A van maker needs a windscreen wiper linkage with its motor, delivered as one module that a fitter hangs under the cowl and plugs in. One module drives both wipers, 50,000 a year. It lives in rain, grit and road salt from -30 to +80 °C, and its hum must not pass into the body. Blades sometimes freeze to the glass at park, and the driver switches on anyway.

The maker is a press and moulding shop that also die-casts. Its press beds take parts up to 800 mm long, and its castings can be drilled and reamed but not milled.

Positions are (x right, y up the glass, z out along the shafts), in mm from the foot of the left arm's cone.

| Subject | Target or limit |
|---|---|
| Sweep, set by the glass | left 90 ± 5°, right 120 ± 5° |
| Speeds, by type approval | one of 10 to 55 cycles/min, one of at least 45, 15 apart |
| Drag, left and right shaft | wet 4 and 3 N m, steady; dry 10 and 8 N m without stalling |
| Blade frozen at park | 50 N m at either shaft, no lasting bend |
| Supply | 12 V, 100 W at most |
| Depth along the shafts | 260 mm at most |
| Mass | 4.5 kg at most |
| Moving parts to frame | 3 mm at least |
| End play of the shafts | 0.3 mm at most |
| Life | 1 million cycles |
| Factory cost | €30 at most |
| Arm seats | 12 mm shaft, serrated 1:3 cone, M8 thread; right foot at (906, 0.5, 29) |
| Body bolts | M8, 8 kN clamp, at (-45, -33, -51) and (940, -22, -14), each leaning 20° towards its pivot; spacing varies ± 4 mm |
| Body peg | 10 mm, at (224, 173, -129) |

---

## What the glass asks of the motor

Wet glass takes 2 × (4 N m × 1.60 rad + 3 N m × 2.09 rad) = 25 J a cycle. Over one turn of a crank that is 25 / 2π = 4.0 N m. A bought 12 V gearmotor giving 45 and 65 rpm at 5 N m covers it, and it draws 80 W.

Dry glass averages 10.4 N m. Treated as a half sine, it peaks near 16 N m, against 25 N m at stall: the wipers slow down but go on.

The frozen blade sizes nearly everything else. Near a reversal the crank and rods stand almost in line, so the rods can push much harder than in mid-stroke.

## Choosing the layout

| Choice | Rejected | Why it loses |
|---|---|---|
| One gearmotor, a crank and two rods | A motor at each pivot | A second motor adds 1.4 kg and the price of the dearest bought part; €30 leaves little room for it |
| Worm gearmotor, lying flat | Motor in line with its output | The shafts reach 155 mm forward; the 111 mm can behind them makes 266 mm before any gears |
| Tube frame with cast ends | One pressed frame | The pivots are 906 mm apart; the press bed takes 800 mm |
| Crossed links at the right pivot | Plain lever | See below |

## Two pivots, one stroke

A 50 mm crank gives both rods a stroke of about 100 mm. On the left, a plain 70 mm lever turns this into 91.5°.

On the right, even 115° would need a plain lever of 50 / sin 57.5° = 59 mm. At the reversal only 32 mm of that is leverage, so 50 N m needs 1,570 N in the rod. Instead, the long rod ends in two pins 93 mm apart. Two 93 mm links cross from them to a forked lever with arms of 35 and 45 mm. As the rod travels, this loop changes shape and adds rotation. Its leverage at park is 37.5 mm, so the rod carries 50 / 0.0375 = 1,330 N. The sweep comes to about 120°.

Each link is a pair of plates, one on either side of the rod, so the pins are held at both ends.

## Stacking the rods over the crank

Both rods hang on one double ball stud: a 14 mm ball for the long rod and a 12 mm ball 12.75 mm further out for the short one. The crank steps up 6.5 mm, so its arm passes the motor's bolt heads at 3.5 mm. The stud is riveted flush into a countersink in the arm, because a raised head would pass them at 2 mm.

The short rod comes back down 13 mm to the left lever. Since the arm seat is fixed, this leaves room for a 68 mm bearing barrel, not 55 mm. The price is a sloping pull. The rod carries 50 N m / 44.7 mm = 1,118 N, and 13/230 of that, 63 N, pulls one socket or the other off its ball. Both therefore close behind the ball all round.

The long rod is pushed when the right blade is frozen. A flat 28 × 2.5 mm strip would buckle over 636 mm at π² × 210,000 × 36.5 / 636² = 187 N, so most of the rod is a deep channel. Near the crank it becomes a shallow ridge, because a channel's edges would sweep over the motor shaft's tip with only 1.5 mm between them.

## A frame that dodges the levers

The 20 × 1.5 mm tube runs straight behind the motor bracket and rises at both ends. On the right it must pass over the links, so its stub sits 22 mm further out than the left one and clears them by 13 mm. Cast stubs fill the tube ends, which are closed and dented onto them. The left lever is 25 mm wide and passes the tube's mouth at 3.17 mm; at 26 mm wide it would pass at 2.87 mm.

That height costs strength. At the right tube mouth, 1,330 N acts 38.5 mm off the stub's axis: 51 N m. On a 16.7 mm stub (457 mm³) that is 112 MPa. With pockets and core holes I estimate 132 MPa at the skin, and the alloy yields at about 160. A stub 20 mm further out, about level with the mounting arm, would reach 200 MPa. So the right arm leaves its barrel 17 mm above the stub to meet the body bolt, and the barrel widens upward beneath it to let the die open. A solid stub would yield right through only near 16.7³ / 6 × 160 = 124 N m, and the core holes, near the middle of the section, take little from that.

## Keeping water out and play small

Each 12 mm shaft runs in two oiled bronze bushes under an O-ring and a rubber cap. A wave washer takes up the end play. It has 0.2 mm left before it is flat, and a shim chosen in 0.1 mm steps holds this at 0.15 to 0.25 mm.

Two rubber-mounted eyes take the body bolts, and a rubber ring in the bracket's ear takes the peg. The left sleeve's 15 mm bore and the right one's 11 mm allow 3.5 and 1.5 mm of bolt offset.

## Making 50,000 a year

| Pieces | Material | Process | What it asks |
|---|---|---|---|
| Frame tube | S235, zinc plated | CNC bending | one bend radius, 90 mm |
| Motor bracket | S235, zinc plated | blanking, pressing | shallow ribs, sloping walls |
| Housings | A380 | die casting, reaming | draft, cored bore |
| Short rod; long rod | S235; S355 | blanking, pressing | open channel, one thickness |
| Crank, levers | S355 | press tools; crank cone bored, its stud hole countersunk | round corners, holes clear of bends |
| Link plates | S235 | blanking | flat |
| Shafts, ball studs | 23MnB4 | cold heading, then turning or grinding | soft tails to rivet |
| Link pins, sleeves | C10C | cold heading | moderate collars |
| Link bushes | bronze | sintering, bore finished to size | 1.5 mm walls |
| Sockets | acetal | moulding into the rods | fingers that strip off the core |
| Grommets, caps; boots | EPDM; CR | rubber moulding | lips clear of the parting |

Three ball joints share one boot and four link joints share one bush, which saves tools. The gearmotor, pivot bushes, washers, rings, O-rings, bolts and nut are bought.

## Getting it together

1. Weld bracket to tube and plate them. Press bushes into the housings, and crimp the tube onto both stubs in a jig that sets the shafts parallel.
2. Rivet studs and shafts to their levers and the crank. Mould the sockets into the rods.
3. Rivet long rod, links and forked lever on the bench, fit the boot to the rod's socket, and press the crank's inner ball into it.
4. Push the shafts, with their washers, through the housings; add O-rings, shims, rings and caps.
5. Offer the motor from behind, turn the loose crank aside to reach the bolts and start its nut, then time it and tighten the nut from the side, because the long rod lies over it at park.
6. Fit the short rod's boots and snap it on. Fit grommets and sleeves.

## Check against the brief

| Target | Verdict |
|---|---|
| Sweeps | Met: 91.5° and about 120° |
| Speeds | Met: 45 and 65 cycles/min at 5 N m; wet glass needs 4.0 |
| Dry glass | Met by calculation: 16 of 25 N m |
| Frozen blade | Shown only for the right stub: at 50 N m its skin carries 132 MPa and yields at 160. The output shaft, crank, studs, rods and levers are still to be worked out. At park the stalled motor could put about 100 N m on the right shaft. That is 2 × 1,330 N × 38.5 mm = 102 N m on the stub, short of the 124 that bends it right through but past yield at the skin. The left shaft could get 154 N m; both to be tested, and see point 1 below |
| Supply | Met on wet glass: 12 V, 80 W; likely missed on dry glass, where the current rises with the torque: up to 80 × 10.4 / 5 = 166 W, to be tested |
| Depth | Met: 233 mm |
| Mass | Met: 3.88 kg |
| 3 mm gap | Not assured at the left lever: it passes the tube's mouth at 3.17 mm as drawn, but end play can bring that to 3.01 mm, and tolerances below 3 mm. The crank's arm passes the motor's bolt heads at 3.5 mm; elsewhere rods, links and levers clear tube and bracket by 3 mm or more |
| End play | Met at 0.25 mm if the shim also takes up the ring's 0.1 mm of room in its groove; otherwise up to 0.35 mm |
| Life, salt, heat, hum | To be tested |
| Cost | Not costed, which must be done before release; served by the single motor, the tube frame and the shared boot and bush |
| Arm seats and body bolts | Met: the two sleeves allow 5 mm of offset in all, against 4; 8 kN puts 191 MPa on the end of the smaller, right one, whose cold-worked steel yields near 300 |
| Peg | To be tested: the rubber's bore is 11 mm when free, and the ear squeezes it by an amount that decides the grip |

One more weak spot is the short rod's sockets. When hot they should hold about 97 N, against 63 N from the slope and up to 19 N from the boot. That margin needs a test. If snow stalls the blade, the 63 N becomes 195 N with the crank as parked and more near dead centre, and a rod that drops off leaves the driver without a wiper.

## Next

The model that follows has neither the deeper snap of point 2 nor the narrower lever of point 4; all four points hold up its release.

1. Stall the motor against a right blade frozen at park, and measure what bend stays in the stub. The sum predicts some, so ask the buyer whether ice can hold beyond 50 N m; if it can, the stub must be thicker. Work out the other loaded pieces on both sides too.
2. Deepen the snap of the short rod's sockets until they hold 250 N at 20 °C, since snow never meets a hot socket: a sixth over the parked stall's 195 + 19 = 214 N. Work out first how much more dead centre asks. They will press on harder. Moulded samples have to show how deep the snap must be.
3. Ask the buyer whether 100 W must also hold on dry glass; if so, another gearmotor is needed.
4. Narrow the left lever: each millimetre gains 0.3 mm at the tube's mouth. Tolerances and the lever's strength decide how far.

design.py (build123d, millimetres) builds the pieces and their assembly, and ends with product, the parts list, where each made piece names the folder of its shop programs. Part 1 of 2:

FILE: design.py
"""Windscreen wiper linkage: gearmotor, crank, two pushrods, a plain pivot and a crossed-link pivot on a tube frame."""
from collections import namedtuple
from itertools import accumulate
from math import acos, atan2, cos, degrees, hypot, radians, sin, sqrt, tan

from build123d import *


# Layout axes: the origin is the motor shaft in the bracket's face; x to the right, y up, z out along the shafts.
MOTOR_HEIGHT = 116


def polar(length, angle):
    return Vector(length * cos(radians(angle)), length * sin(radians(angle)))


def heading(start, end):
    return degrees(atan2(end.Y - start.Y, end.X - start.X))


def joint(p, from_p, q, from_q, side):
    """The pin that lies from_p from p and from_q from q, left (1) or right (-1) of the line from p to q."""
    span = (q - p).length
    return p + polar(from_p, heading(p, q) + side * degrees(acos((from_p**2 + span**2 - from_q**2) / (2 * from_p * span))))


# Motor bracket
BRACKET_T, FLANGE_DEPTH, FLANGE_R = 2, 7, 4.5
BODY_HALF, NECK_HALF, TOP_HALF, LIP_HALF = 66, 44, 25, 60
LIP_TOP, KNEE_Y, EAR_FOOT, EAR_Y, TOP_Y = -29, 74, 102, 114, 131
EAR_STEP, KNEE_R = 25, 8
EAR_SLOPE = degrees(atan2(EAR_STEP, EAR_FOOT - KNEE_Y))
EAR_HOLE, EAR_SLOT, EAR_MOUTH, SHAFT_HOLE = 17, 14, (20, 4), 37
BRACKET_OUTLINE = [(BODY_HALF, -70, 0), (BODY_HALF, 57, 20), (NECK_HALF, 84, 30), (NECK_HALF, 107, 15), (TOP_HALF, TOP_Y, 12), (-TOP_HALF, TOP_Y, 12),
                   (-NECK_HALF, 107, 15), (-NECK_HALF, 53, 20), (-BODY_HALF, 32, 20), (-BODY_HALF, -70, 0)]
PANEL_DEPTH, PANEL_SLOPE, PANEL_R, EMBOSS_R, DISH_R = 2.5, 42, 4, 1.5, 32
PAIRED_PANELS = [[(0, 68), (27, 52), (27, 68)], [(46, 24), (46, -36), (59, -36), (59, 24)], [(13, -36.5), (40, -36.5), (40, -28), (27, -28)]]
SINGLE_PANELS = [[(0, 62), (-43, 38), (-33, 26), (0, 51.5), (35, 22), (49, 32)], [(37, 68), (37, 46), (59, 33), (59, 54), (48, 68)]]
BEAD_R, BEAD_HEIGHT, BEAD_LENGTH, BEAD_PITCH = 5, 1.5, 30, 32
HOLLOW_AT, HOLLOW_LENGTH, HOLLOW_R, HOLLOW_DEPTH = (-42, 57), 14, 10, 2
WELD_HOLE, WELD_PITCH, JIG_HOLE = 4, 32, (40, 14, 4)

# Gearmotor: three M6 bosses; the 12 mm shaft ends in the usual serrated 1:3 cone and an M8 tip
CAN_D, CAN_Y, CAN_Z, CAN_START, CAN_END = 62, 33, -42, -47, -129
NOSE_D, NOSE_END, TIP_D, TIP_END = 29, -146, 13, -158
BOLT_CIRCLE_R, BOLT_D, BOLT_HOLE, BOLT_LENGTH, BOSS_D, BOSS_TAP = 41, 6, 6.6, 16, 12, 18
GEAR_CASE_D, GEAR_CASE_FRONT, GEAR_CASE_BACK, COVER_DEPTH = 84, -28, -54, 8
OUTPUT_D, OUTPUT_TEETH, OUTPUT_TOOTH, OUTPUT_TIP, CONE_TAPER = 12, 30, 0.4, 17.5, 1 / 3
NUT_FLATS, NUT_HEIGHT, NUT_FLANGE_D, NUT_FLANGE_T, SPRING_WASHER_T = 13, 8, 17.9, 1.2, 0.5
PLUG_AT, PLUG_SIZE, TERMINAL_PITCH = (0, 8), (44, 16, 16), 7.5

# Crank and plain lever
CRANK_R, PARK_ANGLE = 50, 190
CRANK_T, CRANK_W, CRANK_HEEL, CRANK_Z = 6, 25, 12, 1.5
CRANK_BORE, CRANK_CONE = 10.2, 4.5  # a plain cone: the nut draws the motor's teeth into it at any angle
CRANK_MOUTH = CRANK_BORE + CRANK_CONE * CONE_TAPER
LEVER_R, LEVER_T, LEVER_W = 70, 4, 25
Joggle = namedtuple("Joggle", "start step angle")  # a step in a plate; its inside radii equal the thickness
CRANK_JOGGLE = Joggle(15, 6.5, 30)

# Ball joints, greased
BALL_D, INNER_BALL_D, BALL_PLAY = 12, 14, 0.1
BALL_HEIGHT, NECK_DEPTH, NECK_R = 9.5, 2, 1.6
STUD_COLLAR_D, STUD_TAIL_D, STUD_HEAD_D, RIVET_HEAD_T = 15, 8, 11.5, 1.5
FLUSH_DEPTH, FLUSH_STOCK = 1.75, 0.9  # the crank's stud is riveted flush, to pass the motor's bolt heads
EYE_WALL, KEY_D, KEY_OUT, KEY_ANGLE = 3, 3, 0.5, 25  # four keyholes in each rod eye anchor its socket
SOCKET_FRONT_T, SOCKET_REAR_T, LIP_D, LIP_DEPTH = 2, 1.5, 16.3, 4.5
SNAP, LIP_LEAD_IN, FINGER_T, FINGER_ANGLE, FINGER_SLIT = 0.3, 0.6, 1.1, 100, 1
CHEEK_SNAP = 0.1  # the short rod slopes and pulls its sockets off their balls, so their cheeks close behind the ball too
CAP_SOCKET_D, OPEN_SOCKET_D, SOCKET_WALL, PASS_D, CROWN_D, CROWN_DEPTH = 24, 28, 2, 12.8, 8, 0.4
BOOT_D, BOOT_BORE, BOOT_CUFF_D, BOOT_WALL, RUBBER_GRIP = 22, 15.3, 20.5, 1, 0.8

# Pushrods, pressed from strip. A section: half the flat web, then the length and angle of the bend beside it
ROD_T, SHORT_ROD, SHORT_ROD_W, SHORT_ROD_RISE = 2.5, 230, 25, 13
LONG_ROD, LONG_ROD_W, PIN_PITCH, LONG_ROD_ANGLE = 729, 28, 93, 2
SHORT_END, LONG_HEEL, LONG_TIP, MARK_D, SHORT_MARK, LONG_MARK = 14, 22, 13, 3, 26, 18
SHORT_FLAT, SHORT_CHANNEL = (2, 7, 0), (2, 7, 80)
LONG_FLAT, LONG_RIDGE, LONG_CHANNEL, LONG_TRAY = (0.5, 8, 0), (0.5, 3, 22), (0.5, 7.6, 80), (7, 6.2, 70)
# Rows: place along the rod, height of the web's middle, section. Legs: where the channel's edges are trimmed
SHORT_ROWS = [(-SHORT_END - 2, 0, SHORT_FLAT), (28, 0, SHORT_FLAT), (50, 4.5, SHORT_CHANNEL), (SHORT_ROD - 50, SHORT_ROD_RISE + 2, SHORT_CHANNEL),
              (SHORT_ROD - 28, SHORT_ROD_RISE, SHORT_FLAT), (SHORT_ROD + SHORT_END + 2, SHORT_ROD_RISE, SHORT_FLAT)]
LONG_ROWS = [(-LONG_HEEL - 2, 0, LONG_FLAT), (21, 0, LONG_FLAT), (39, 3.5, LONG_RIDGE), (86, 3.5, LONG_RIDGE), (110, 7, LONG_CHANNEL),
             (LONG_ROD - PIN_PITCH - 32, 7, LONG_CHANNEL), (LONG_ROD - PIN_PITCH - 8, 0, LONG_TRAY), (LONG_ROD + LONG_TIP + 2, 0, LONG_TRAY)]
SHORT_LEGS, LONG_LEGS = (-6.5, SHORT_ROD_RISE - 2), (-4.5, -4.5)

# Crossed links and forked lever
LINK_LENGTH, LINK_T, LINK_W, LINK_KNEE, LINK_RISE, LINK_KNEE_R = 93, 2.5, 16, 22, 15.5, 22
SHORT_ARM, LONG_ARM, ARM_W, HUB_R, CROTCH_R, GAUGE_HOLE, GAUGE_R = 35, 45, 22, 14, 7, 6, 15
SHORT_ARM_JOGGLE, LONG_ARM_JOGGLE = Joggle(18, -4, 32), Joggle(27, -2.5, 22)
LINK_GAP, PIN_D, PIN_COLLAR_D, PIN_TAIL_D, PIN_HEAD_D, PIN_HEAD_T = 18, 8, 13, 5, 7.5, 1.2
LINK_BUSH_D, LINK_BUSH_RIM, LINK_BUSH_FLANGE, LINK_BUSH_SLEEVE = 11, 14, 5.5, 4.2
PIN_PLAY, PIN_END_PLAY, RIVET_PLAY = 0.08, 0.2, 0.1  # zinc and the bush's press fit take 0.04 of the pin's play
DIMPLE_D, DIMPLE_DEPTH = 3, 0.4

# Pivot shafts: 12 mm, with the wiper arm's standard seat: a 1:3 cone, serrated all along, and an M8 tip straight after it
SHAFT_D, SHAFT_PLAY = 12, 0.08  # as ground; zinc and the bushes' press fit leave 0.04 to 0.06
SHAFT_COLLAR_D, SHAFT_COLLAR_T, SHAFT_TAIL_D, SHAFT_HEAD_D = 20, 2.5, 14, 17.5
SHAFT_NECK, CONE_LENGTH, THREAD_D, THREAD_PITCH, THREAD_LENGTH = 16, 7.5, 8, 1.25, 15
KNURL_BITE = 0.1  # the tail's knurl at its mean; riveting swells its teeth further into the lever
THRUST_T, THRUST_BORE, THRUST_D, SHIM_T, SHIM_D = 2.5, 13, 24, 1, 18  # the shim is made up in steps of 0.1 to suit the cast barrel, and sets WAVE_GAP
WAVE_BORE, WAVE_D, WAVE_T, WAVES, WAVE_GAP, WAVE_FREE = 13, 19, 0.3, 3, 0.5, 0.75  # pressed flat it is the shaft's end stop, and springs back
BORE_D, BORE_STOCK, BORE_LEAD_IN, BUSH_LENGTH, PRESS_FIT = 15, 0.3, 0.5, 16, 0.04
O_RING_CORD, O_RING_ROOM, RING_WIRE, RING_GROOVE = 1.8, 3.5, 1, 1.1
CAP_D, CAP_HEIGHT = 18, 5
BASE_HEIGHT = SHAFT_COLLAR_T + WAVE_GAP + THRUST_T

# Frame tube, housings and mounts
TUBE_D, TUBE_WALL, TUBE_BEND_R, TUBE_Y, TUBE_Z = 20, 1.5, 90, -42, -12
LEFT_BEND_X, RIGHT_BEND_X, LAST_BEND_X = -125, 233, 483
DENT_AT, DENT_LENGTH, DENT_R, DENT_DEPTH, HALO_R, HALO_DEPTH = 17, 11, 3.5, 1.9, 90, 0.7
STUB_LENGTH, STUB_PLAY, CRIMP_GRIP, DRAIN_X, DRAIN_D = 29, 0.3, 0.06, 150, 4
STUB_R = (TUBE_D - STUB_PLAY) / 2 - TUBE_WALL
CORE_D, CORE_START, CORE_PITCH, CORE_PAST, CORE_DRAFT = 3.2, 14, 7, 3.5, 2.5
BARREL_D, BARREL_DRAFT, BLEND_R, GATE_W, GATE_T = 23, 1, 2, 6, 2.4
ARM_FLAT, ARM_ROOT_HALF, ARM_RIB, EYE_TILT, EYE_DRAFT, EYE_WEB, EYE_RIM = 14, 10.5, 3, 20, 23, 3.5, 8
GROMMET_LIP, GROMMET_GROOVE, GROMMET_SQUEEZE, SLEEVE_WALL = 4, 5, 1.2, 1.5
EAR_GROMMET_D, EAR_GROMMET_BORE, EAR_GROMMET_LIP = 23, 11, 3

# Planes of the moving pieces
BALL_PITCH = BALL_HEIGHT + ROD_T / 2 + SOCKET_FRONT_T
CRANK_FACE = CRANK_Z + CRANK_T + CRANK_JOGGLE.step
LONG_ROD_Z = CRANK_FACE + BALL_HEIGHT
SHORT_ROD_Z = LONG_ROD_Z + BALL_PITCH - SHORT_ROD_RISE

Pivot = namedtuple("Pivot", "at lever_face barrel stub_z tube_end arm_rise eye_angle eye_reach eye_d grommet_d sleeve_bore sleeve_flange")
LEFT = Pivot(Vector(-224, -58.5), SHORT_ROD_Z - BALL_HEIGHT, 68, 40, 22, 0, 216, 56, 50, 37, 15, 28)
RIGHT = Pivot(Vector(682, -58), LONG_ROD_Z + ROD_T / 2 - SHORT_ARM_JOGGLE.step, 82, 62, 16, 17.4, -33, 41, 39, 31, 11, 25)
TUBE_CORNERS = [LEFT.at + (0, 0, LEFT.stub_z), Vector(LEFT_BEND_X, TUBE_Y, TUBE_Z), Vector(RIGHT_BEND_X, TUBE_Y, TUBE_Z),
                Vector(LAST_BEND_X, RIGHT.at.Y, RIGHT.stub_z), RIGHT.at + (0, 0, RIGHT.stub_z)]

# The linkage at park
CRANK_PIN = polar(CRANK_R, PARK_ANGLE)
LEVER_PIN = joint(LEFT.at, LEVER_R, CRANK_PIN, SHORT_ROD, 1)
INNER_PIN = CRANK_PIN + polar(LONG_ROD - PIN_PITCH, LONG_ROD_ANGLE)
TIP_PIN = CRANK_PIN + polar(LONG_ROD, LONG_ROD_ANGLE)
SHORT_ARM_PIN = joint(RIGHT.at, SHORT_ARM, INNER_PIN, LINK_LENGTH, -1)
LONG_ARM_PIN = joint(RIGHT.at, LONG_ARM, TIP_PIN, LINK_LENGTH, 1)
FORK_ANGLE = (heading(RIGHT.at, LONG_ARM_PIN) - heading(RIGHT.at, SHORT_ARM_PIN)) % 360
BOLTS = [polar(BOLT_CIRCLE_R, angle) for angle in (90, 210, 330)]


def rounded(corners):
    """A face from corners (x, y, radius)."""
    with BuildSketch() as sketch:
        Polygon(*[corner[:2] for corner in corners], align=None)
        for x, y, radius in corners:
            if radius:
                fillet(sketch.vertices().sort_by_distance((x, y, 0))[0], radius)
    return sketch.face()


def turned(corners):
    """A solid about z from corners (r, z, radius)."""
    with BuildPart() as part:
        with BuildSketch(Plane.XZ):
            add(rounded(corners))
        revolve(axis=Axis.Z)
    return part.part


def ring(bore, outside, height):
    with BuildPart() as part:
        with BuildSketch():
            Circle(outside / 2)
            Circle(bore / 2, mode=Mode.SUBTRACT)
        extrude(amount=height)
    return part.part


def capsule(length, radius):
    with BuildPart() as part:
        with BuildSketch(Plane.XZ):
            SlotCenterToCenter(length, 2 * radius, rotation=90)
            split(bisect_by=Plane.YZ)
        revolve(axis=Axis.Z)
    return part.part


# ---------------------------------------------------------------- Frame

def stub_plane(pivot):
    """On the pivot's axis at the stub: z runs into the tube, x lies level with the bracket."""
    root, corner = TUBE_CORNERS[:2] if pivot is LEFT else TUBE_CORNERS[:-3:-1]
    return Plane(root, x_dir=(corner - root).cross(Vector(0, 0, 1)), z_dir=corner - root)


def dents(pivot, radius):
    """The four crimping punches round one end of the tube."""
    punch = capsule(DENT_LENGTH, radius)
    sunk = Pos(TUBE_D / 2 - DENT_DEPTH + DENT_R, 0, pivot.tube_end + DENT_AT)
    return [stub_plane(pivot).location * Rot(Z=angle) * sunk * punch for angle in (45, 135, 225, 315)]


def tube_path():
    ends = [stub_plane(pivot).from_local_coords((0, 0, pivot.tube_end)) for pivot in (LEFT, RIGHT)]
    return [ends[0], *TUBE_CORNERS[1:-1], ends[1]]


def make_frame_tube(crimped=True):
    with BuildPart() as tube:
        with BuildLine() as path:
            FilletPolyline(*tube_path(), radius=TUBE_BEND_R)
        with BuildSketch(stub_plane(LEFT).offset(LEFT.tube_end)):
            Circle(TUBE_D / 2)
            Circle(TUBE_D / 2 - TUBE_WALL, mode=Mode.SUBTRACT)
        sweep(path=path.wire())
        with Locations((DRAIN_X, TUBE_Y, TUBE_Z - TUBE_D / 2)):
            Cylinder(DRAIN_D / 2, TUBE_D / 2, mode=Mode.SUBTRACT)
        # The crimping die closes each end tight onto its stub, and sinks four dents into the stub's pockets
        for pivot in (LEFT, RIGHT) if crimped else ():
            end, closed_d = stub_plane(pivot).offset(pivot.tube_end).location, TUBE_D - STUB_PLAY - CRIMP_GRIP
            add(end * ring(closed_d - 2 * TUBE_WALL, closed_d, STUB_LENGTH))
            add(end * ring(closed_d, TUBE_D + 1, STUB_LENGTH), mode=Mode.SUBTRACT)
            wall = stub_plane(pivot).location * Solid.make_cylinder(TUBE_D / 2 - TUBE_WALL / 2, pivot.tube_end + STUB_LENGTH)
            add([bulge & wall for bulge in dents(pivot, DENT_R + TUBE_WALL)])
            add(dents(pivot, DENT_R), mode=Mode.SUBTRACT)
            # The wall is drawn flat round each dent
            with Locations(end * Pos(Z=DENT_AT)), PolarLocations(closed_d / 2 - HALO_DEPTH + HALO_R, 4, start_angle=45):
                Cylinder(HALO_R, TUBE_D / 2, rotation=(90, 0, 0), mode=Mode.SUBTRACT)
    return tube.part


def bead(radius):
    """A stiffening bead that runs over the bracket's knee and up its slope."""
    sunk = BEAD_R - BEAD_HEIGHT
    knee = Vector(0, KNEE_Y - sunk * tan(radians(EAR_SLOPE / 2)), -sunk)
    with BuildPart() as part:
        with BuildLine() as path:
            FilletPolyline(knee - (0, 3, 0), knee, knee + Vector(0, BEAD_LENGTH, 0).rotate(Axis.X, -EAR_SLOPE), radius=KNEE_R + BRACKET_T - sunk)
        ends = [Plane(path.wire() @ end, x_dir=Vector(1, 0, 0).cross(path.wire() % end), z_dir=path.wire() % end) for end in (0, 1)]
        with BuildSketch(ends[0]):
            Circle(radius)
        sweep(path=path.wire())
        with Locations(*ends):
            Sphere(radius)
    return part.part


def bracket_form(inset):
    """All that lies behind the bracket's front face (inset 0) or its rear face (inset BRACKET_T)."""
    wrap_r, back, shift = TUBE_D / 2 + BRACKET_T, -EAR_STEP - 20, tan(radians(EAR_SLOPE / 2))
    panels = SINGLE_PANELS + PAIRED_PANELS + [[(-x, y) for x, y in panel[::-1]] for panel in PAIRED_PANELS]
    with BuildPart() as form:
        with BuildSketch():
            add(rounded(BRACKET_OUTLINE))
            if inset:
                offset(amount=-inset)
        extrude(amount=back)
        with BuildSketch(Plane.YZ):
            add(rounded([(TUBE_Y - wrap_r + inset, back, 0), (TOP_Y + 5, back, 0), (TOP_Y + 5, -EAR_STEP - inset, 0),
                         (EAR_FOOT - inset * shift, -EAR_STEP - inset, KNEE_R / 2 + inset), (KNEE_Y - inset * shift, -inset, KNEE_R + BRACKET_T - inset),
                         (TUBE_Y - wrap_r + inset, -inset, wrap_r - inset)]))
        extrude(amount=2 * BODY_HALF, both=True, mode=Mode.INTERSECT)
        fillet(form.edges().filter_by(Axis.X).group_by(Axis.Y)[-1].sort_by(Axis.Z)[-1], FLANGE_R - inset)
        # Sunk panels: the lands between them are the ribs
        with BuildSketch(Plane.XY.offset(-inset)):
            add([rounded([(x, y, PANEL_R) for x, y in panel]) for panel in panels])
            Circle(DISH_R)
            if inset:
                offset(amount=inset * tan(radians(PANEL_SLOPE / 2)))
        extrude(amount=-PANEL_DEPTH, taper=90 - PANEL_SLOPE, mode=Mode.SUBTRACT)
        levels = form.faces().filter_by(Plane.XY).group_by(Axis.Z)
        fillet([edge for wire in levels[-1][0].inner_wires() for edge in wire.edges()], EMBOSS_R + BRACKET_T - inset)
        fillet(form.faces().filter_by(Plane.XY).group_by(Axis.Z)[-2].edges(), EMBOSS_R + inset)
        with Locations((-BEAD_PITCH, 0), (0, 0), (BEAD_PITCH, 0)):
            add(bead(BEAD_R - inset))
        # The hollow in the left shoulder
        with Locations(Location((*HOLLOW_AT, HOLLOW_R - HOLLOW_DEPTH), (90, 0, 0))):
            add(capsule(HOLLOW_LENGTH, HOLLOW_R + inset), mode=Mode.SUBTRACT)
    return form.part


def bracket_holes():
    """(x, y, diameter) of the shaft opening, the bolt holes, the plug-weld holes and the jig's hole."""
    welds = [((k - 1.5) * WELD_PITCH, TUBE_Y, WELD_HOLE) for k in range(4)]
    return [(0, 0, SHAFT_HOLE), *[(bolt.X, bolt.Y, BOLT_HOLE) for bolt in BOLTS], *welds, JIG_HOLE]


def ear_keyhole():
    """The grommet's seat, open toward the top flange."""
    with BuildSketch() as keyhole:
        with Locations((0, EAR_Y)):
            Circle(EAR_HOLE / 2)
            Rectangle(EAR_SLOT, TOP_Y - FLANGE_R - EAR_Y, align=(Align.CENTER, Align.MIN))
        with Locations((0, TOP_Y - BRACKET_T - 0.5)):
            RectangleRounded(*EAR_MOUTH, 1.5, align=(Align.CENTER, Align.MAX))
    return keyhole.face()


def make_motor_bracket():
    with BuildPart() as bracket:
        add(bracket_form(0))
        add(bracket_form(BRACKET_T), mode=Mode.SUBTRACT)
        with BuildSketch(Plane.YZ):
            Polygon((TUBE_Y - 20, -FLANGE_DEPTH), (KNEE_Y - 2, -FLANGE_DEPTH), (EAR_FOOT - 2, -EAR_STEP - FLANGE_DEPTH), (TOP_Y + 5, -EAR_STEP - FLANGE_DEPTH),
                    (TOP_Y + 5, 5), (TUBE_Y - 20, 5), align=None)
        extrude(amount=2 * BODY_HALF, both=True, mode=Mode.INTERSECT)
        with BuildSketch():
            with Locations((-LIP_HALF - 10, LIP_TOP - 20), (LIP_HALF + 10, LIP_TOP - 20)):
                RectangleRounded(20, 40, 2)
            for x, y, d in bracket_holes():
                with Locations((x, y)):
                    Circle(d / 2)
            add(ear_keyhole())
        extrude(amount=2 * EAR_STEP, both=True, mode=Mode.SUBTRACT)
    return bracket.part


def parting_height(pivot):
    """Where the stub's sides leave the barrel, the barrel is widest and the die parts."""
    way = stub_plane(pivot).z_dir
    return pivot.stub_z + sqrt(BARREL_D**2 - TUBE_D**2) / 2 * way.Z / hypot(way.X, way.Y)


def housing_place(pivot):
    """A housing's own axes: on the shaft at the parting, x along the mounting arm."""
    return Location(pivot.at + (0, 0, parting_height(pivot)), (0, 0, pivot.eye_angle))


def eye_place(pivot):
    return Location((pivot.eye_reach, 0, pivot.arm_rise + (pivot.eye_reach - ARM_FLAT) * tan(radians(EYE_TILT))), (0, -EYE_TILT, 0))


def barrel_ends(pivot):
    base = pivot.lever_face + BASE_HEIGHT - parting_height(pivot)
    return base, base + pivot.barrel

def grommet_seat(pivot):
    return pivot.grommet_d - 2 * GROMMET_GROOVE


def core_plane(pivot):
    """In the housing's own axes: x along the stub, z level with the bracket and up, the way the cores go in."""
    stub = stub_plane(pivot)
    return Plane(housing_place(pivot).inverse() * Plane(stub.origin, x_dir=stub.z_dir, z_dir=stub.x_dir * (1 if stub.x_dir.Y > 0 else -1)).location)


def stub_cores(pivot):
    """A row of blind holes, where the rod's force bends the stub least: the cross ribs between them back the dents, and no water passes."""
    core = turned([(0, -TUBE_D, 0), (CORE_D / 2 + (TUBE_D + CORE_PAST) * tan(radians(CORE_DRAFT)), -TUBE_D, 0), (CORE_D / 2, CORE_PAST, 1), (0, CORE_PAST, 0)])
    return [core_plane(pivot).location * Pos(run) * core for run in range(CORE_START, pivot.tube_end + STUB_LENGTH + 2, CORE_PITCH)]


def gate_plane(pivot):
    """Upright at the stub's nose, where the casting is thickest."""
    stub = core_plane(pivot)
    level = Vector(stub.x_dir.X, stub.x_dir.Y).normalized()
    return Plane(stub.origin + stub.x_dir * (pivot.tube_end + STUB_LENGTH) + level * STUB_R, x_dir=stub.z_dir, z_dir=level)

def arm_foot(pivot):
    """Under a raised arm the barrel widens upward and the parting climbs its sides, so that the lower die half draws clear."""
    top = pivot.arm_rise - 1
    foot_r = BARREL_D / 2 - 0.05
    with BuildPart() as foot:
        add(turned([(0, 0, 0), (foot_r, 0, 0), (foot_r + top * tan(radians(BARREL_DRAFT)), top, 0), (0, top, 0)]))
        with BuildSketch(Plane.XZ):
            Polygon((1.9, -1), (BARREL_D, -1), (BARREL_D, top + 1), (3.5, top + 1), align=None)
        extrude(amount=BARREL_D, both=True, mode=Mode.INTERSECT)
    return foot.part


def make_housing(pivot, bored=True):
    base, top = barrel_ends(pivot)
    lean, eye_lean = tan(radians(BARREL_DRAFT)), tan(radians(EYE_DRAFT))
    own = housing_place(pivot).inverse()
    stub, tip = own * stub_plane(pivot).location, pivot.tube_end + STUB_LENGTH
    eye_r, seat_r, cup_r = pivot.eye_d / 2, grommet_seat(pivot) / 2, pivot.grommet_d / 2 + 0.2
    with BuildPart() as housing:
        add(turned([(0, base, 0), (BARREL_D / 2 + base * lean, base, 0.5), (BARREL_D / 2, 0, 0), (BARREL_D / 2 - top * lean, top, 0.8), (0, top, 0)]))
        # The round-nosed stub plugs the tube; it has four pockets for the dents, and is cored from below
        add(stub * Rot(Z=90) * turned([(0, 0, 0), (TUBE_D / 2, 0, 0), (TUBE_D / 2, pivot.tube_end - 8, 20), (STUB_R, pivot.tube_end, 0), (STUB_R, tip + STUB_R, STUB_R - 0.05), (0, tip + STUB_R, 0)]))
        fillet(housing.edges(Select.NEW), BLEND_R)
        add([own * pocket for pocket in dents(pivot, DENT_R + TUBE_WALL - CRIMP_GRIP / 2)], mode=Mode.SUBTRACT)
        add(stub_cores(pivot), mode=Mode.SUBTRACT)
        if pivot.arm_rise:
            add(arm_foot(pivot))
        # Ribbed mounting arm
        for x in (0, ARM_FLAT, pivot.eye_reach):
            share = x / pivot.eye_reach
            half, rib = ARM_ROOT_HALF + (0.7 * eye_r - ARM_ROOT_HALF) * share, 6 - 3 * share
            quarter = [(half - 0.5, rib, 0.5), (half - ARM_RIB, rib, 0.5), (half - ARM_RIB - 0.5, EYE_WEB / 2, 0.5)]
            upper = [(half, 0, 0), *quarter, *[(-y, z, r) for y, z, r in quarter[::-1]]]
            with BuildSketch(Plane((x, 0, pivot.arm_rise + max(x - ARM_FLAT, 0) * tan(radians(EYE_TILT))), x_dir=(0, 1, 0), z_dir=(1, 0, 0))):
                add(rounded(upper + [(-y, -z, r) for y, z, r in upper]))
        loft(ruled=True)
        # Mounting eye, dished on both sides for its grommet
        rim_r = eye_r - EYE_RIM / 2 * eye_lean
        add(eye_place(pivot) * turned([(0, -EYE_RIM / 2, 0), (rim_r, -EYE_RIM / 2, 1), (eye_r, 0, 0), (rim_r, EYE_RIM / 2, 1), (0, EYE_RIM / 2, 0)]))
        dish = [(seat_r + EYE_WEB / 2 * eye_lean, EYE_WEB / 2, 0), (cup_r, EYE_WEB / 2, 0.8), (cup_r + (EYE_RIM - EYE_WEB / 2) * eye_lean, EYE_RIM, 0), (0, EYE_RIM, 0)]
        add(eye_place(pivot) * turned([(r, -z, k) for r, z, k in dish[::-1]] + [(seat_r, 0, 0)] + dish), mode=Mode.SUBTRACT)
        # The land that is left where the gate is trimmed off
        with BuildSketch(gate_plane(pivot)):
            Rectangle(GATE_W, GATE_T)
        extrude(amount=-2)
        # Cored bore, with a lead-in at each end for the bushes and the O-ring
        mouth_r, cored_r = BORE_D / 2 + BORE_LEAD_IN, BORE_D / 2 - BORE_STOCK
        lead = (mouth_r - cored_r) / tan(radians(30))
        add(turned([(0, base, 0), (mouth_r, base, 0), (cored_r, base + lead, 0), (cored_r - 3 * BORE_STOCK, 0, 0), (cored_r, top - lead, 0), (mouth_r, top, 0), (0, top, 0)]), mode=Mode.SUBTRACT)
        if bored:
            Cylinder(BORE_D / 2, 2 * pivot.barrel, mode=Mode.SUBTRACT)
    return housing.part


def make_left_housing():
    return make_housing(LEFT)


def make_right_housing():
    return make_housing(RIGHT)


def make_grommet(outside, seat, bore, groove, lip):
    upper = [(seat / 2, groove / 2, 0), (outside / 2, groove / 2, 0.8), (outside / 2, groove / 2 + lip, 1.8), (bore / 2, groove / 2 + lip, 0.5)]
    return turned([(r, -z, k) for r, z, k in upper[::-1]] + upper)


def make_eye_grommet(pivot):
    return make_grommet(pivot.grommet_d, grommet_seat(pivot) + RUBBER_GRIP, pivot.sleeve_bore + 2 * SLEEVE_WALL - RUBBER_GRIP, EYE_WEB, GROMMET_LIP)


def make_left_grommet():
    return make_eye_grommet(LEFT)


def make_right_grommet():
    return make_eye_grommet(RIGHT)


def make_ear_grommet():
    return make_grommet(EAR_GROMMET_D, EAR_HOLE + RUBBER_GRIP, EAR_GROMMET_BORE, BRACKET_T, EAR_GROMMET_LIP)


def sleeve_corners(pivot):
    """The sleeve takes an M8 body bolt with a wide washer, and ends short so that the bolt squeezes the grommet."""
    bore_r, face = pivot.sleeve_bore / 2, EYE_WEB / 2 + GROMMET_LIP
    return [(bore_r, GROMMET_SQUEEZE - face, 0), (bore_r + SLEEVE_WALL, GROMMET_SQUEEZE - face, 0.4), (bore_r + SLEEVE_WALL, face, 0.4), (pivot.sleeve_flange / 2, face, 0.4),
            (pivot.sleeve_flange / 2, face + SLEEVE_WALL, 0.4), (bore_r, face + SLEEVE_WALL, 1)]


def make_left_sleeve():
    return turned(sleeve_corners(LEFT))


def make_right_sleeve():
    return turned(sleeve_corners(RIGHT))


# ---------------------------------------------------------------- Crank, levers and links

def joggle_side(joggle, thickness, length):
    """A stepped plate seen from its edge, with its rear face on z = 0 at the hub."""
    lean = tan(radians(joggle.angle / 2))
    first = joggle.start + 1.5 * thickness * lean
    second, shift = first + abs(joggle.step) / tan(radians(joggle.angle)), thickness / 2 * lean * (1 if joggle.step > 0 else -1)
    under, over = (2 * thickness, thickness) if joggle.step > 0 else (thickness, 2 * thickness)
    return rounded([(-20, 0, 0), (first + shift, 0, under), (second + shift, joggle.step, over), (length, joggle.step, 0), (length, joggle.step + thickness, 0),
                    (second - shift, joggle.step + thickness, under), (first - shift, thickness, over), (-20, thickness, 0)])


def crank_outline(radius=CRANK_R):
    with BuildSketch() as outline:
        add(rounded([(-CRANK_HEEL, -CRANK_W / 2, 3), (radius, -CRANK_W / 2, 0), (radius, CRANK_W / 2, 0), (-CRANK_HEEL, CRANK_W / 2, 3)]))
        with Locations((radius, 0)):
            Circle(CRANK_W / 2)
    return outline.face()


def make_crank():
    with BuildPart() as crank:
        with BuildSketch(Plane.XZ):
            add(joggle_side(CRANK_JOGGLE, CRANK_T, CRANK_R + CRANK_W))
        extrude(amount=CRANK_W, both=True)
        with BuildSketch():
            add(crank_outline())
            Circle(CRANK_BORE / 2, mode=Mode.SUBTRACT)
            with Locations((CRANK_R, 0)):
                Circle((STUD_TAIL_D + RIVET_PLAY) / 2, mode=Mode.SUBTRACT)
        extrude(amount=CRANK_W, both=True, mode=Mode.INTERSECT)
        Cone(CRANK_MOUTH / 2, CRANK_BORE / 2, CRANK_CONE, align=(Align.CENTER, Align.CENTER, Align.MIN), mode=Mode.SUBTRACT)
        # Countersink for the stud's flush head
        with Locations((CRANK_R, 0, CRANK_JOGGLE.step)):
            Cone(STUD_HEAD_D / 2, STUD_TAIL_D / 2, FLUSH_DEPTH, align=(Align.CENTER, Align.CENTER, Align.MIN), mode=Mode.SUBTRACT)
    return crank.part


def make_plain_lever():
    with BuildPart() as lever:
        with BuildSketch():
            SlotCenterPoint((LEVER_R / 2, 0), (LEVER_R, 0), LEVER_W)
            Circle(SHAFT_TAIL_D / 2, mode=Mode.SUBTRACT)
            with Locations((LEVER_R, 0)):
                Circle((STUD_TAIL_D + RIVET_PLAY) / 2, mode=Mode.SUBTRACT)
        extrude(amount=LEVER_T)
    return lever.part


def fork_outline(short_arm=SHORT_ARM, long_arm=LONG_ARM):
    with BuildSketch() as outline:
        for pin in (polar(short_arm, 0), polar(long_arm, FORK_ANGLE)):
            SlotCenterPoint(pin / 2, pin, ARM_W)
        Circle(HUB_R)
        fillet(outline.vertices().filter_by(lambda v: HUB_R - 0.1 < hypot(v.X, v.Y) < ARM_W), CROTCH_R)
    return outline.face()


def make_forked_lever():
    with BuildPart() as fork:
        for joggle, angle in ((SHORT_ARM_JOGGLE, 0), (LONG_ARM_JOGGLE, FORK_ANGLE)):
            with BuildSketch(Plane.XZ.rotated((0, 0, angle))):
                add(joggle_side(joggle, LEVER_T, LONG_ARM + ARM_W))
            extrude(amount=HUB_R + 2, both=True)
        with BuildSketch():
            add(fork_outline())
            Circle(SHAFT_TAIL_D / 2, mode=Mode.SUBTRACT)
            with Locations(polar(SHORT_ARM, 0), polar(LONG_ARM, FORK_ANGLE)):
                Circle(LINK_BUSH_D / 2, mode=Mode.SUBTRACT)
            with Locations(polar(GAUGE_R, FORK_ANGLE / 2)):
                Circle(GAUGE_HOLE / 2, mode=Mode.SUBTRACT)
        extrude(amount=ARM_W, both=True, mode=Mode.INTERSECT)
    return fork.part


def make_link_plate():
    with BuildPart() as plate:
        with BuildSketch():
            with BuildLine():
                FilletPolyline((0, 0), (LINK_KNEE, LINK_RISE), (LINK_LENGTH - LINK_KNEE, LINK_RISE), (LINK_LENGTH, 0), radius=LINK_KNEE_R)
                offset(amount=LINK_W / 2)
            make_face()
            with Locations((0, 0), (LINK_LENGTH, 0)):
                Circle((PIN_TAIL_D + RIVET_PLAY) / 2, mode=Mode.SUBTRACT)
        extrude(amount=LINK_T / 2, both=True)
    return plate.part


def rivet_tail(d, grip, head_d, head_t, riveted):
    """Corners of a tail below z = 0, from the axis to the shoulder: with its head, or with the same metal as plain shank."""
    if riveted:
        return [(0, -grip - head_t, 0), (head_d / 2, -grip - head_t, 0.8), (head_d / 2, -grip, 0), (d / 2, -grip, 0), (d / 2, 0, 0)]
    end = -grip - 0.97 * head_t * (head_d / d) ** 2
    return [(0, end, 0), (d / 2, end, 0.3), (d / 2, 0, 0)]


def link_pin_corners(riveted=True):
    tail, journal = rivet_tail(PIN_TAIL_D, LINK_T, PIN_HEAD_D, PIN_HEAD_T, riveted), LINK_BUSH_FLANGE + LINK_BUSH_SLEEVE + PIN_END_PLAY
    return [*tail, ((PIN_D - PIN_PLAY) / 2, 0, 0.2), ((PIN_D - PIN_PLAY) / 2, journal, 0), (PIN_COLLAR_D / 2, journal, 0.4), (PIN_COLLAR_D / 2, LINK_GAP, 0.4),
            *[(r, LINK_GAP - z, k) for r, z, k in tail[::-1]]]


def make_link_pin():
    """The riveting tool leaves a dimple in each head."""
    with BuildPart() as pin:
        add(turned(link_pin_corners()))
        for head in pin.faces().filter_by(Plane.XY).sort_by(Axis.Z)[0], pin.faces().filter_by(Plane.XY).sort_by(Axis.Z)[-1]:
            with Locations(Plane(head)):
                Cone(0, DIMPLE_D / 2, DIMPLE_DEPTH, align=(Align.CENTER, Align.CENTER, Align.MAX), mode=Mode.SUBTRACT)
    return pin.part


def make_link_bush(bore=PIN_D):
    """Oiled bronze, which bears on the pin over its whole length. The flange's inner face lies on z = 0."""
    seat_r, flange = (LINK_BUSH_D + PRESS_FIT) / 2, LINK_BUSH_FLANGE - PIN_END_PLAY / 2
    return turned([(bore / 2, -flange, 0), (LINK_BUSH_RIM / 2, -flange, 0), (LINK_BUSH_RIM / 2, 0, 0), (seat_r, 0, 0), (seat_r, LINK_BUSH_SLEEVE - 0.2, 0),
                   (seat_r - 0.2, LINK_BUSH_SLEEVE - 0.2, 0), (seat_r - 0.5, LINK_BUSH_SLEEVE, 0), (bore / 2, LINK_BUSH_SLEEVE, 0)])


# ---------------------------------------------------------------- Pushrods and ball joints

def rod_section(x, leg, height, web, bend, angle):
    """A channel that opens toward -z; a flat strip if the angle is 0."""
    turn, halves = radians(angle), []
    for side in (ROD_T / 2, -ROD_T / 2):
        def along(share):
            a = turn * share
            run, drop = (bend * sin(a) / turn, bend * (1 - cos(a)) / turn) if turn else (bend * share, 0)
            return Vector(x, web + run + side * sin(a), height - drop + side * cos(a))
        half = [along(0), along(0.5), along(1), along(1) + Vector(0, cos(turn), -sin(turn)) * leg]
        halves.append([Vector(p.X, -p.Y, p.Z) for p in half[::-1]] + half)
    edges = []
    for p, following in ((halves[0], halves[1][-1]), (halves[1][::-1], halves[0][0])):
        bends = [Edge.make_three_point_arc(*p[k:k + 3]) if turn else Edge.make_line(p[k], p[k + 2]) for k in (1, 4)]
        edges += [Edge.make_line(p[0], p[1]), bends[0], Edge.make_line(p[3], p[4]), bends[1], Edge.make_line(p[6], p[7]), Edge.make_line(p[7], following)]
    return Face(Wire(edges))


def rod_strip(rows, leg):
    """The formed strip before it is trimmed; each change of section eases in and out."""
    with BuildPart() as strip:
        for (x0, z0, first), (x1, z1, second) in zip(rows, rows[1:]):
            sections = []
            for share in (0, 1) if first == second else (0, 0.2, 0.4, 0.6, 0.8, 1):
                ease = share * share * (3 - 2 * share)
                sections.append(rod_section(x0 + (x1 - x0) * share, leg, *(a + (b - a) * ease for a, b in zip((z0, *first), (z1, *second)))))
            loft(sections, ruled=first == second)
    return strip.part


def rod_eye(ball_d, x=0):
    """The socket shrinks tight into the keyholes, which hold its cheeks out against the eye and stop it turning."""
    with BuildSketch() as eye:
        with Locations((x, 0)):
            Circle(ball_d / 2 + EYE_WALL)
            with Locations(*[polar(ball_d / 2 + EYE_WALL + KEY_OUT, end + side * KEY_ANGLE) for end in (0, 180) for side in (1, -1)]):
                Circle(KEY_D / 2)
    return eye.face()


SHORT_ROD_EYES, SHORT_ROD_HOLES = [(BALL_D, 0), (BALL_D, SHORT_ROD)], [(SHORT_MARK, MARK_D), (SHORT_ROD - SHORT_MARK, MARK_D)]
LONG_ROD_EYES, LONG_ROD_HOLES = [(INNER_BALL_D, 0)], [(LONG_MARK, MARK_D), (LONG_ROD - PIN_PITCH, LINK_BUSH_D), (LONG_ROD, LINK_BUSH_D)]


def make_rod(rows, start, end, width, end_r, legs, eyes, holes):
    with BuildPart() as rod:
        add(rod_strip(rows, width * 0.7))
        with BuildSketch(Plane.XZ):
            Polygon((start - 1, legs[0]), (end + 1, legs[1]), (end + 1, width), (start - 1, width), align=None)
        extrude(amount=width / 2, both=True, mode=Mode.INTERSECT)
        with BuildSketch():
            with Locations(((start + end) / 2, 0)):
                SlotOverall(end - start, 2 * end_r)
            add([rod_eye(*eye) for eye in eyes], mode=Mode.SUBTRACT)
            for x, d in holes:
                with Locations((x, 0)):
                    Circle(d / 2, mode=Mode.SUBTRACT)
        extrude(amount=width, both=True, mode=Mode.INTERSECT)
    return rod.part


def make_short_rod():
    return make_rod(SHORT_ROWS, -SHORT_END, SHORT_ROD + SHORT_END, SHORT_ROD_W, SHORT_END, SHORT_LEGS, SHORT_ROD_EYES, SHORT_ROD_HOLES)


def make_long_rod():
    return make_rod(LONG_ROWS, -LONG_HEEL, LONG_ROD + LONG_TIP, LONG_ROD_W, 17, LONG_LEGS, LONG_ROD_EYES, LONG_ROD_HOLES)


def ball_contour(balls):
    """A stud from its tip to its collar: the tip (r, z), then (r, z, radius) for each arc (+ a ball, - a neck) or line (0)."""
    def blend(z, r, neck_r, way):
        rise = sqrt((r + NECK_R) ** 2 - (neck_r + NECK_R) ** 2)
        return ((neck_r + NECK_R) * r / (r + NECK_R), z + way * rise * r / (r + NECK_R)), (neck_r, z + way * rise)

    top, r = balls[-1][0], balls[-1][1] / 2
    contour = [(0.6 * r, top + 0.8 * r)]
    for z, d in balls[::-1]:
        if z != top:
            on_ball, on_neck = blend(z, d / 2, contour[-1][0], 1)
            contour += [(*on_neck, 0), (*on_ball, -NECK_R)]
        on_ball, on_neck = blend(z, d / 2, d / 2 - NECK_DEPTH, -1)
        contour += [(*on_ball, d / 2), (*on_neck, -NECK_R)]
    return contour


SINGLE_BALL, DOUBLE_BALL = [(BALL_HEIGHT, BALL_D)], [(BALL_HEIGHT, INNER_BALL_D), (BALL_HEIGHT + BALL_PITCH, BALL_D)]


def stud_contour(balls):
    contour = ball_contour(balls)
    neck_r, neck_z, _ = contour[-1]
    return contour + [(neck_r + NECK_R, neck_z - NECK_R, -NECK_R), (STUD_COLLAR_D / 2, neck_z - NECK_R, 0)]


def flush_tail(grip, riveted):
    """As rivet_tail, but the head fills a countersink."""
    if riveted:
        return [(0, -grip, 0), (STUD_HEAD_D / 2, -grip, 0), (STUD_TAIL_D / 2, FLUSH_DEPTH - grip, 0), (STUD_TAIL_D / 2, 0, 0)]
    return [(0, -grip - FLUSH_STOCK, 0), (STUD_TAIL_D / 2, -grip - FLUSH_STOCK, 0.3), (STUD_TAIL_D / 2, 0, 0)]


def make_stud(balls, grip, riveted=True, flush=False):
    tip, *contour = stud_contour(balls)
    with BuildPart() as stud:
        with BuildSketch(Plane.XZ):
            with BuildLine():
                start = tip
                for r, z, radius in contour:
                    RadiusArc(start, (r, z), radius) if radius else Line(start, (r, z))
                    start = (r, z)
                Polyline(start, (STUD_COLLAR_D / 2, 0), (0, 0), (0, tip[1]), tip)
            make_face()
            tail = flush_tail(grip, riveted) if flush else rivet_tail(STUD_TAIL_D, grip, STUD_HEAD_D, RIVET_HEAD_T, riveted)
            add(rounded([*tail, (0, 0, 0)]))
        revolve(axis=Axis.Z)
    return stud.part


def make_ball_stud():
    return make_stud(SINGLE_BALL, LEVER_T)


def make_double_ball_stud():
    return make_stud(DOUBLE_BALL, CRANK_T, flush=True)


def finger_sectors(wider=0):
    """The two sectors across the rod, with each side moved out by so much."""
    root = Vector(0, -wider / sin(radians(FINGER_ANGLE / 2)))
    with BuildSketch() as sectors:
        Polygon(root, root + polar(2 * LIP_D, 90 - FINGER_ANGLE / 2), root + polar(2 * LIP_D, 90 + FINGER_ANGLE / 2), align=None)
        Rectangle(LIP_D, 2, mode=Mode.SUBTRACT)
        mirror(about=Plane.XZ)
    return sectors.sketch

def make_socket(ball_d, flange_d, closed):
    """Moulded through the rod's eye; the origin is the ball's centre, and x runs along the rod.
    Two solid cheeks take the drive. Across the rod the lip is slit into two fingers, which snap behind the ball."""
    face, seat_r, throat_r, dome_r = ROD_T / 2, (ball_d + BALL_PLAY) / 2, ball_d / 2 - SNAP, ball_d / 2 + SOCKET_WALL
    front, rear, top, throat = face + SOCKET_FRONT_T, -face - SOCKET_REAR_T, dome_r - 0.5, -sqrt(seat_r**2 - throat_r**2)
    crown = [(dome_r, front, 0.5), (dome_r - 1.5, top, 2), (CROWN_D / 2, top, 0), (CROWN_D / 2 - CROWN_DEPTH, top - CROWN_DEPTH, 0), (0, top - CROWN_DEPTH, 0)] if closed else [(0, front, 0)]
    with BuildPart() as socket:
        add(turned([(0, -LIP_DEPTH, 0), (LIP_D / 2, -LIP_DEPTH, 0), (LIP_D / 2, rear, 0), (flange_d / 2, rear, 0.5), (flange_d / 2, -face, 0), (0, -face, 0)]))
        extrude(Pos(Z=-face) * rod_eye(ball_d), ROD_T, dir=(0, 0, 1))
        add(turned([(0, face, 0), (flange_d / 2, face, 0), (flange_d / 2, front, 1.2), *crown]))
        # Seat and throat
        with BuildSketch(Plane.XZ):
            Circle(seat_r)
            Polygon((0, -LIP_DEPTH), (throat_r + LIP_LEAD_IN, -LIP_DEPTH), (throat_r, throat), (0, throat), align=None)
            if closed:
                with Locations((0, top - SOCKET_WALL)):
                    Rectangle(ball_d, ball_d, align=(Align.CENTER, Align.MIN), mode=Mode.SUBTRACT)
            else:
                Rectangle(PASS_D, ball_d, align=(Align.CENTER, Align.MIN))
            split(bisect_by=Plane.YZ)
        revolve(axis=Axis.Z, mode=Mode.SUBTRACT)
        # The cheeks let the ball pass; those of a closed socket have to give a little
        with BuildSketch():
            Circle(ball_d / 2 - (CHEEK_SNAP if closed else 0))
            add(finger_sectors(), mode=Mode.SUBTRACT)
        extrude(amount=-LIP_DEPTH, mode=Mode.SUBTRACT)
        # The slit round each finger
        with BuildSketch(Plane.XY.offset(face)):
            Circle(seat_r + FINGER_T + FINGER_SLIT)
            add(finger_sectors(FINGER_SLIT / 2), mode=Mode.INTERSECT)
            add(finger_sectors(-FINGER_SLIT / 2) & Circle(seat_r + FINGER_T, mode=Mode.PRIVATE), mode=Mode.SUBTRACT)
        extrude(amount=-face - LIP_DEPTH, mode=Mode.SUBTRACT)
    return socket.part


def make_closed_socket():
    return make_socket(BALL_D, CAP_SOCKET_D, True)


def make_open_socket():
    return make_socket(INNER_BALL_D, OPEN_SOCKET_D, False)


def make_boot():
    """The cuff is stretched over the socket's lip, and the skirt presses on the face behind."""
    top, foot = -ROD_T / 2 - SOCKET_REAR_T, -BALL_HEIGHT - RUBBER_GRIP
    return turned([(BOOT_D / 2 - BOOT_WALL, foot, 0.3), (BOOT_D / 2, foot, 0.3), (BOOT_CUFF_D / 2, -LIP_DEPTH, 0.5), (BOOT_CUFF_D / 2, top, 0.3),
                   (BOOT_BORE / 2, top, 0), (BOOT_BORE / 2, -LIP_DEPTH, 0.5)])


# ---------------------------------------------------------------- Pivots

def shaft_heights(pivot):
    """Above the lever: the ring's groove, the cone's foot and top, and the tip."""
    housing = BASE_HEIGHT + pivot.barrel
    return housing + SHIM_T, *accumulate((housing + SHAFT_NECK, CONE_LENGTH, THREAD_LENGTH))

def shaft_tail(riveted):
    """The knurled tail bites into the lever and is riveted over."""
    return rivet_tail(SHAFT_TAIL_D + KNURL_BITE, LEVER_T, SHAFT_HEAD_D, RIVET_HEAD_T, riveted)


def make_shaft(pivot, riveted=True):
    """The teeth on cone and tail are knurled, and are drawn plain like the thread."""
    groove, foot, top, tip = shaft_heights(pivot)
    r = (SHAFT_D - SHAFT_PLAY) / 2
    top_r = r - CONE_LENGTH * CONE_TAPER / 2
    with BuildPart() as shaft:
        add(turned([*shaft_tail(riveted), (SHAFT_COLLAR_D / 2, 0, 0.4), (SHAFT_COLLAR_D / 2, SHAFT_COLLAR_T, 0.4),
                    (r, SHAFT_COLLAR_T, 0.3), (r, foot, 0), (top_r, top, 0), (THREAD_D / 2, top, 0), (THREAD_D / 2, tip - 1, 0), (THREAD_D / 2 - 1, tip, 0), (0, tip, 0)]))
        add(Pos(Z=groove) * ring(SHAFT_D - RING_WIRE, SHAFT_D + 1, RING_GROOVE), mode=Mode.SUBTRACT)
    return shaft.part


def make_left_shaft():
    return make_shaft(LEFT)


def make_right_shaft():
    return make_shaft(RIGHT)


def make_shaft_cap():
    grip_r, room_r = (SHAFT_D - RUBBER_GRIP) / 2, SHAFT_D / 2 + RING_WIRE
    return turned([(room_r, 0, 0), (CAP_D / 2, 0, 0), (CAP_D / 2, CAP_HEIGHT, 2), (grip_r, CAP_HEIGHT, 0.3), (grip_r, 2 * RING_WIRE, 0.3), (room_r, 2 * RING_WIRE, 0.5)])


# ---------------------------------------------------------------- Bought parts

def make_retaining_ring():
    with BuildPart() as clip:
        Torus(SHAFT_D / 2, RING_WIRE / 2, major_angle=340)
    return clip.part


def make_wave_washer():
    """As fitted, pressed down from WAVE_FREE to WAVE_GAP."""
    swing = (WAVE_GAP - WAVE_T) / 2
    rims = [Edge.make_spline([polar(d / 2, a) + (0, 0, swing * (1 + cos(radians(WAVES * a)))) for a in range(0, 360, 10)], periodic=True) for d in (WAVE_BORE, WAVE_D)]
    return Solid.extrude(Face.make_surface_from_curves(*rims), (0, 0, WAVE_T))


def make_o_ring():
    with BuildPart() as seal:
        Torus((SHAFT_D + BORE_D) / 4, O_RING_CORD / 2)
    return seal.part


def hexagon(across_flats, height):
    with BuildPart() as part:
        with BuildSketch():
            RegularPolygon(across_flats / 2, 6, major_radius=False)
        extrude(amount=height)
        add(turned([(0, 0, 0), (0.6 * across_flats, 0, 0), (0.6 * across_flats, height - 0.7, 0), (0.48 * across_flats, height, 0), (0, height, 0)]), mode=Mode.INTERSECT)
    return part.part


def make_motor_bolt():
    with BuildPart() as bolt:
        add(hexagon(10, 4))
        Cylinder(BOLT_D / 2, BOLT_LENGTH, align=(Align.CENTER, Align.CENTER, Align.MAX))
    return bolt.part


def make_crank_nut():
    with BuildPart() as nut:
        add(hexagon(NUT_FLATS, NUT_HEIGHT))
        add(turned([(0, 0, 0), (NUT_FLANGE_D / 2, 0, 0), (NUT_FLANGE_D / 2, NUT_FLANGE_T, 0), (NUT_FLATS / 2 - 0.5, 2 * NUT_FLANGE_T, 0), (0, 2 * NUT_FLANGE_T, 0)]))
        Hole(THREAD_D / 2)
    return nut.part


WORM_AXIS = Plane((0, CAN_Y, CAN_Z), x_dir=(0, 1, 0), z_dir=(1, 0, 0))


def make_motor_can():
    return WORM_AXIS.location * turned([(0, TIP_END, 0), (TIP_D / 2, TIP_END, 2), (TIP_D / 2 + 3, NOSE_END - 1, 2), (NOSE_D / 2, NOSE_END + 1, 2.5), (NOSE_D / 2, CAN_END - 1, 2),
                                        (CAN_D / 2, CAN_END, 3), (CAN_D / 2, CAN_START - 1.5, 0), (CAN_D / 2 + 1.5, CAN_START - 1.5, 0), (CAN_D / 2 + 1.5, CAN_START, 0), (0, CAN_START, 0)])


def make_gear_housing():
    with BuildPart() as case:
        add(turned([(0, GEAR_CASE_BACK, 0), (GEAR_CASE_D / 2, GEAR_CASE_BACK, 0), (GEAR_CASE_D / 2 - 1, GEAR_CASE_FRONT, 4), (15, GEAR_CASE_FRONT, 3), (14, -8, 0), (0, -8, 0)]))
        add(WORM_AXIS.location * turned([(0, CAN_START, 0), (CAN_D / 2 - 1, CAN_START, 0), (CAN_D / 2 - 2, CAN_START + 14, 4), (11, CAN_START + 28, 4), (10, 40, 3), (0, 40, 0)]))
        with BuildSketch(WORM_AXIS.offset(CAN_START)):
            RectangleRounded(CAN_D + 11, CAN_D + 3, 30)
        extrude(amount=4)
        with BuildSketch(Plane.XY.offset(GEAR_CASE_FRONT - 6)):
            with PolarLocations(BOLT_CIRCLE_R / 2, 3, start_angle=90):
                Rectangle(BOLT_CIRCLE_R, 3)
        extrude(amount=22)
        with BuildSketch(Plane.XY.offset(-BRACKET_T)):
            with Locations(*BOLTS):
                Circle(BOSS_D / 2)
        extrude(amount=CAN_Z + BRACKET_T)
        with Locations(*[bolt - (0, 0, BRACKET_T) for bolt in BOLTS]):
            Hole(BOLT_D / 2, BOSS_TAP)
        with Locations((0, 0, -8)):
            Hole((OUTPUT_D + SHAFT_PLAY) / 2, 30)
    return case.part


def make_gear_cover():
    """Carries the five-way plug: supply for slow, fast and park, park switch, and earth."""
    back = GEAR_CASE_BACK - COVER_DEPTH
    with BuildPart() as cover:
        add(turned([(0, back, 0), (GEAR_CASE_D / 2 - 8, back, 3), (GEAR_CASE_D / 2 - 6, GEAR_CASE_BACK - 2, 0), (GEAR_CASE_D / 2, GEAR_CASE_BACK - 2, 1), (GEAR_CASE_D / 2, GEAR_CASE_BACK, 0), (0, GEAR_CASE_BACK, 0)]))
        with BuildSketch(Plane.XY.offset(back)):
            with Locations(PLUG_AT):
                RectangleRounded(*PLUG_SIZE[:2], 4)
                RectangleRounded(PLUG_SIZE[0] - 3, PLUG_SIZE[1] - 3, 2.5, mode=Mode.SUBTRACT)
        extrude(amount=-PLUG_SIZE[2])
        add(make_gear_housing(), mode=Mode.SUBTRACT)
    return cover.part


def make_motor_terminal():
    with BuildPart() as blade:  # 6.3 x 0.8 tab
        Box(0.8, 6.3, 10, align=(Align.CENTER, Align.CENTER, Align.MAX))
    return blade.part


def make_motor_seal():
    return turned([(OUTPUT_D / 2 + SHAFT_PLAY, -8, 0), (SHAFT_HOLE / 2 - 0.5, -8, 0), (SHAFT_HOLE / 2 - 0.5, -1.5, 1.5), (OUTPUT_D / 2 + SHAFT_PLAY, -1.5, 0)])


def make_output_shaft():
    foot, top = CRANK_Z - (OUTPUT_D - CRANK_MOUTH) / CONE_TAPER, CRANK_Z + CRANK_CONE
    with BuildPart() as shaft:
        add(turned([(0, -38, 0), (OUTPUT_D / 2, -38, 0), (OUTPUT_D / 2, foot, 0), (CRANK_BORE / 2, top, 0), (THREAD_D / 2, top, 0), (THREAD_D / 2, OUTPUT_TIP, 0.8), (0, OUTPUT_TIP, 0)]))
        with BuildSketch(Plane.XY.offset(top)):
            with Locations((CRANK_BORE / 2, 0)):
                RegularPolygon(OUTPUT_TOOTH, 4)
        groove = extrude(amount=OUTPUT_D, dir=(CONE_TAPER / 2, 0, -1), mode=Mode.PRIVATE)
        with PolarLocations(0, OUTPUT_TEETH):
            add(groove, mode=Mode.SUBTRACT)
    return shaft.part


# ---------------------------------------------------------------- Assembly

FRAME = Location((0, 0, MOTOR_HEIGHT), (90, 0, 0))
OUT, IN = [0, -1, 0], [0, 1, 0]
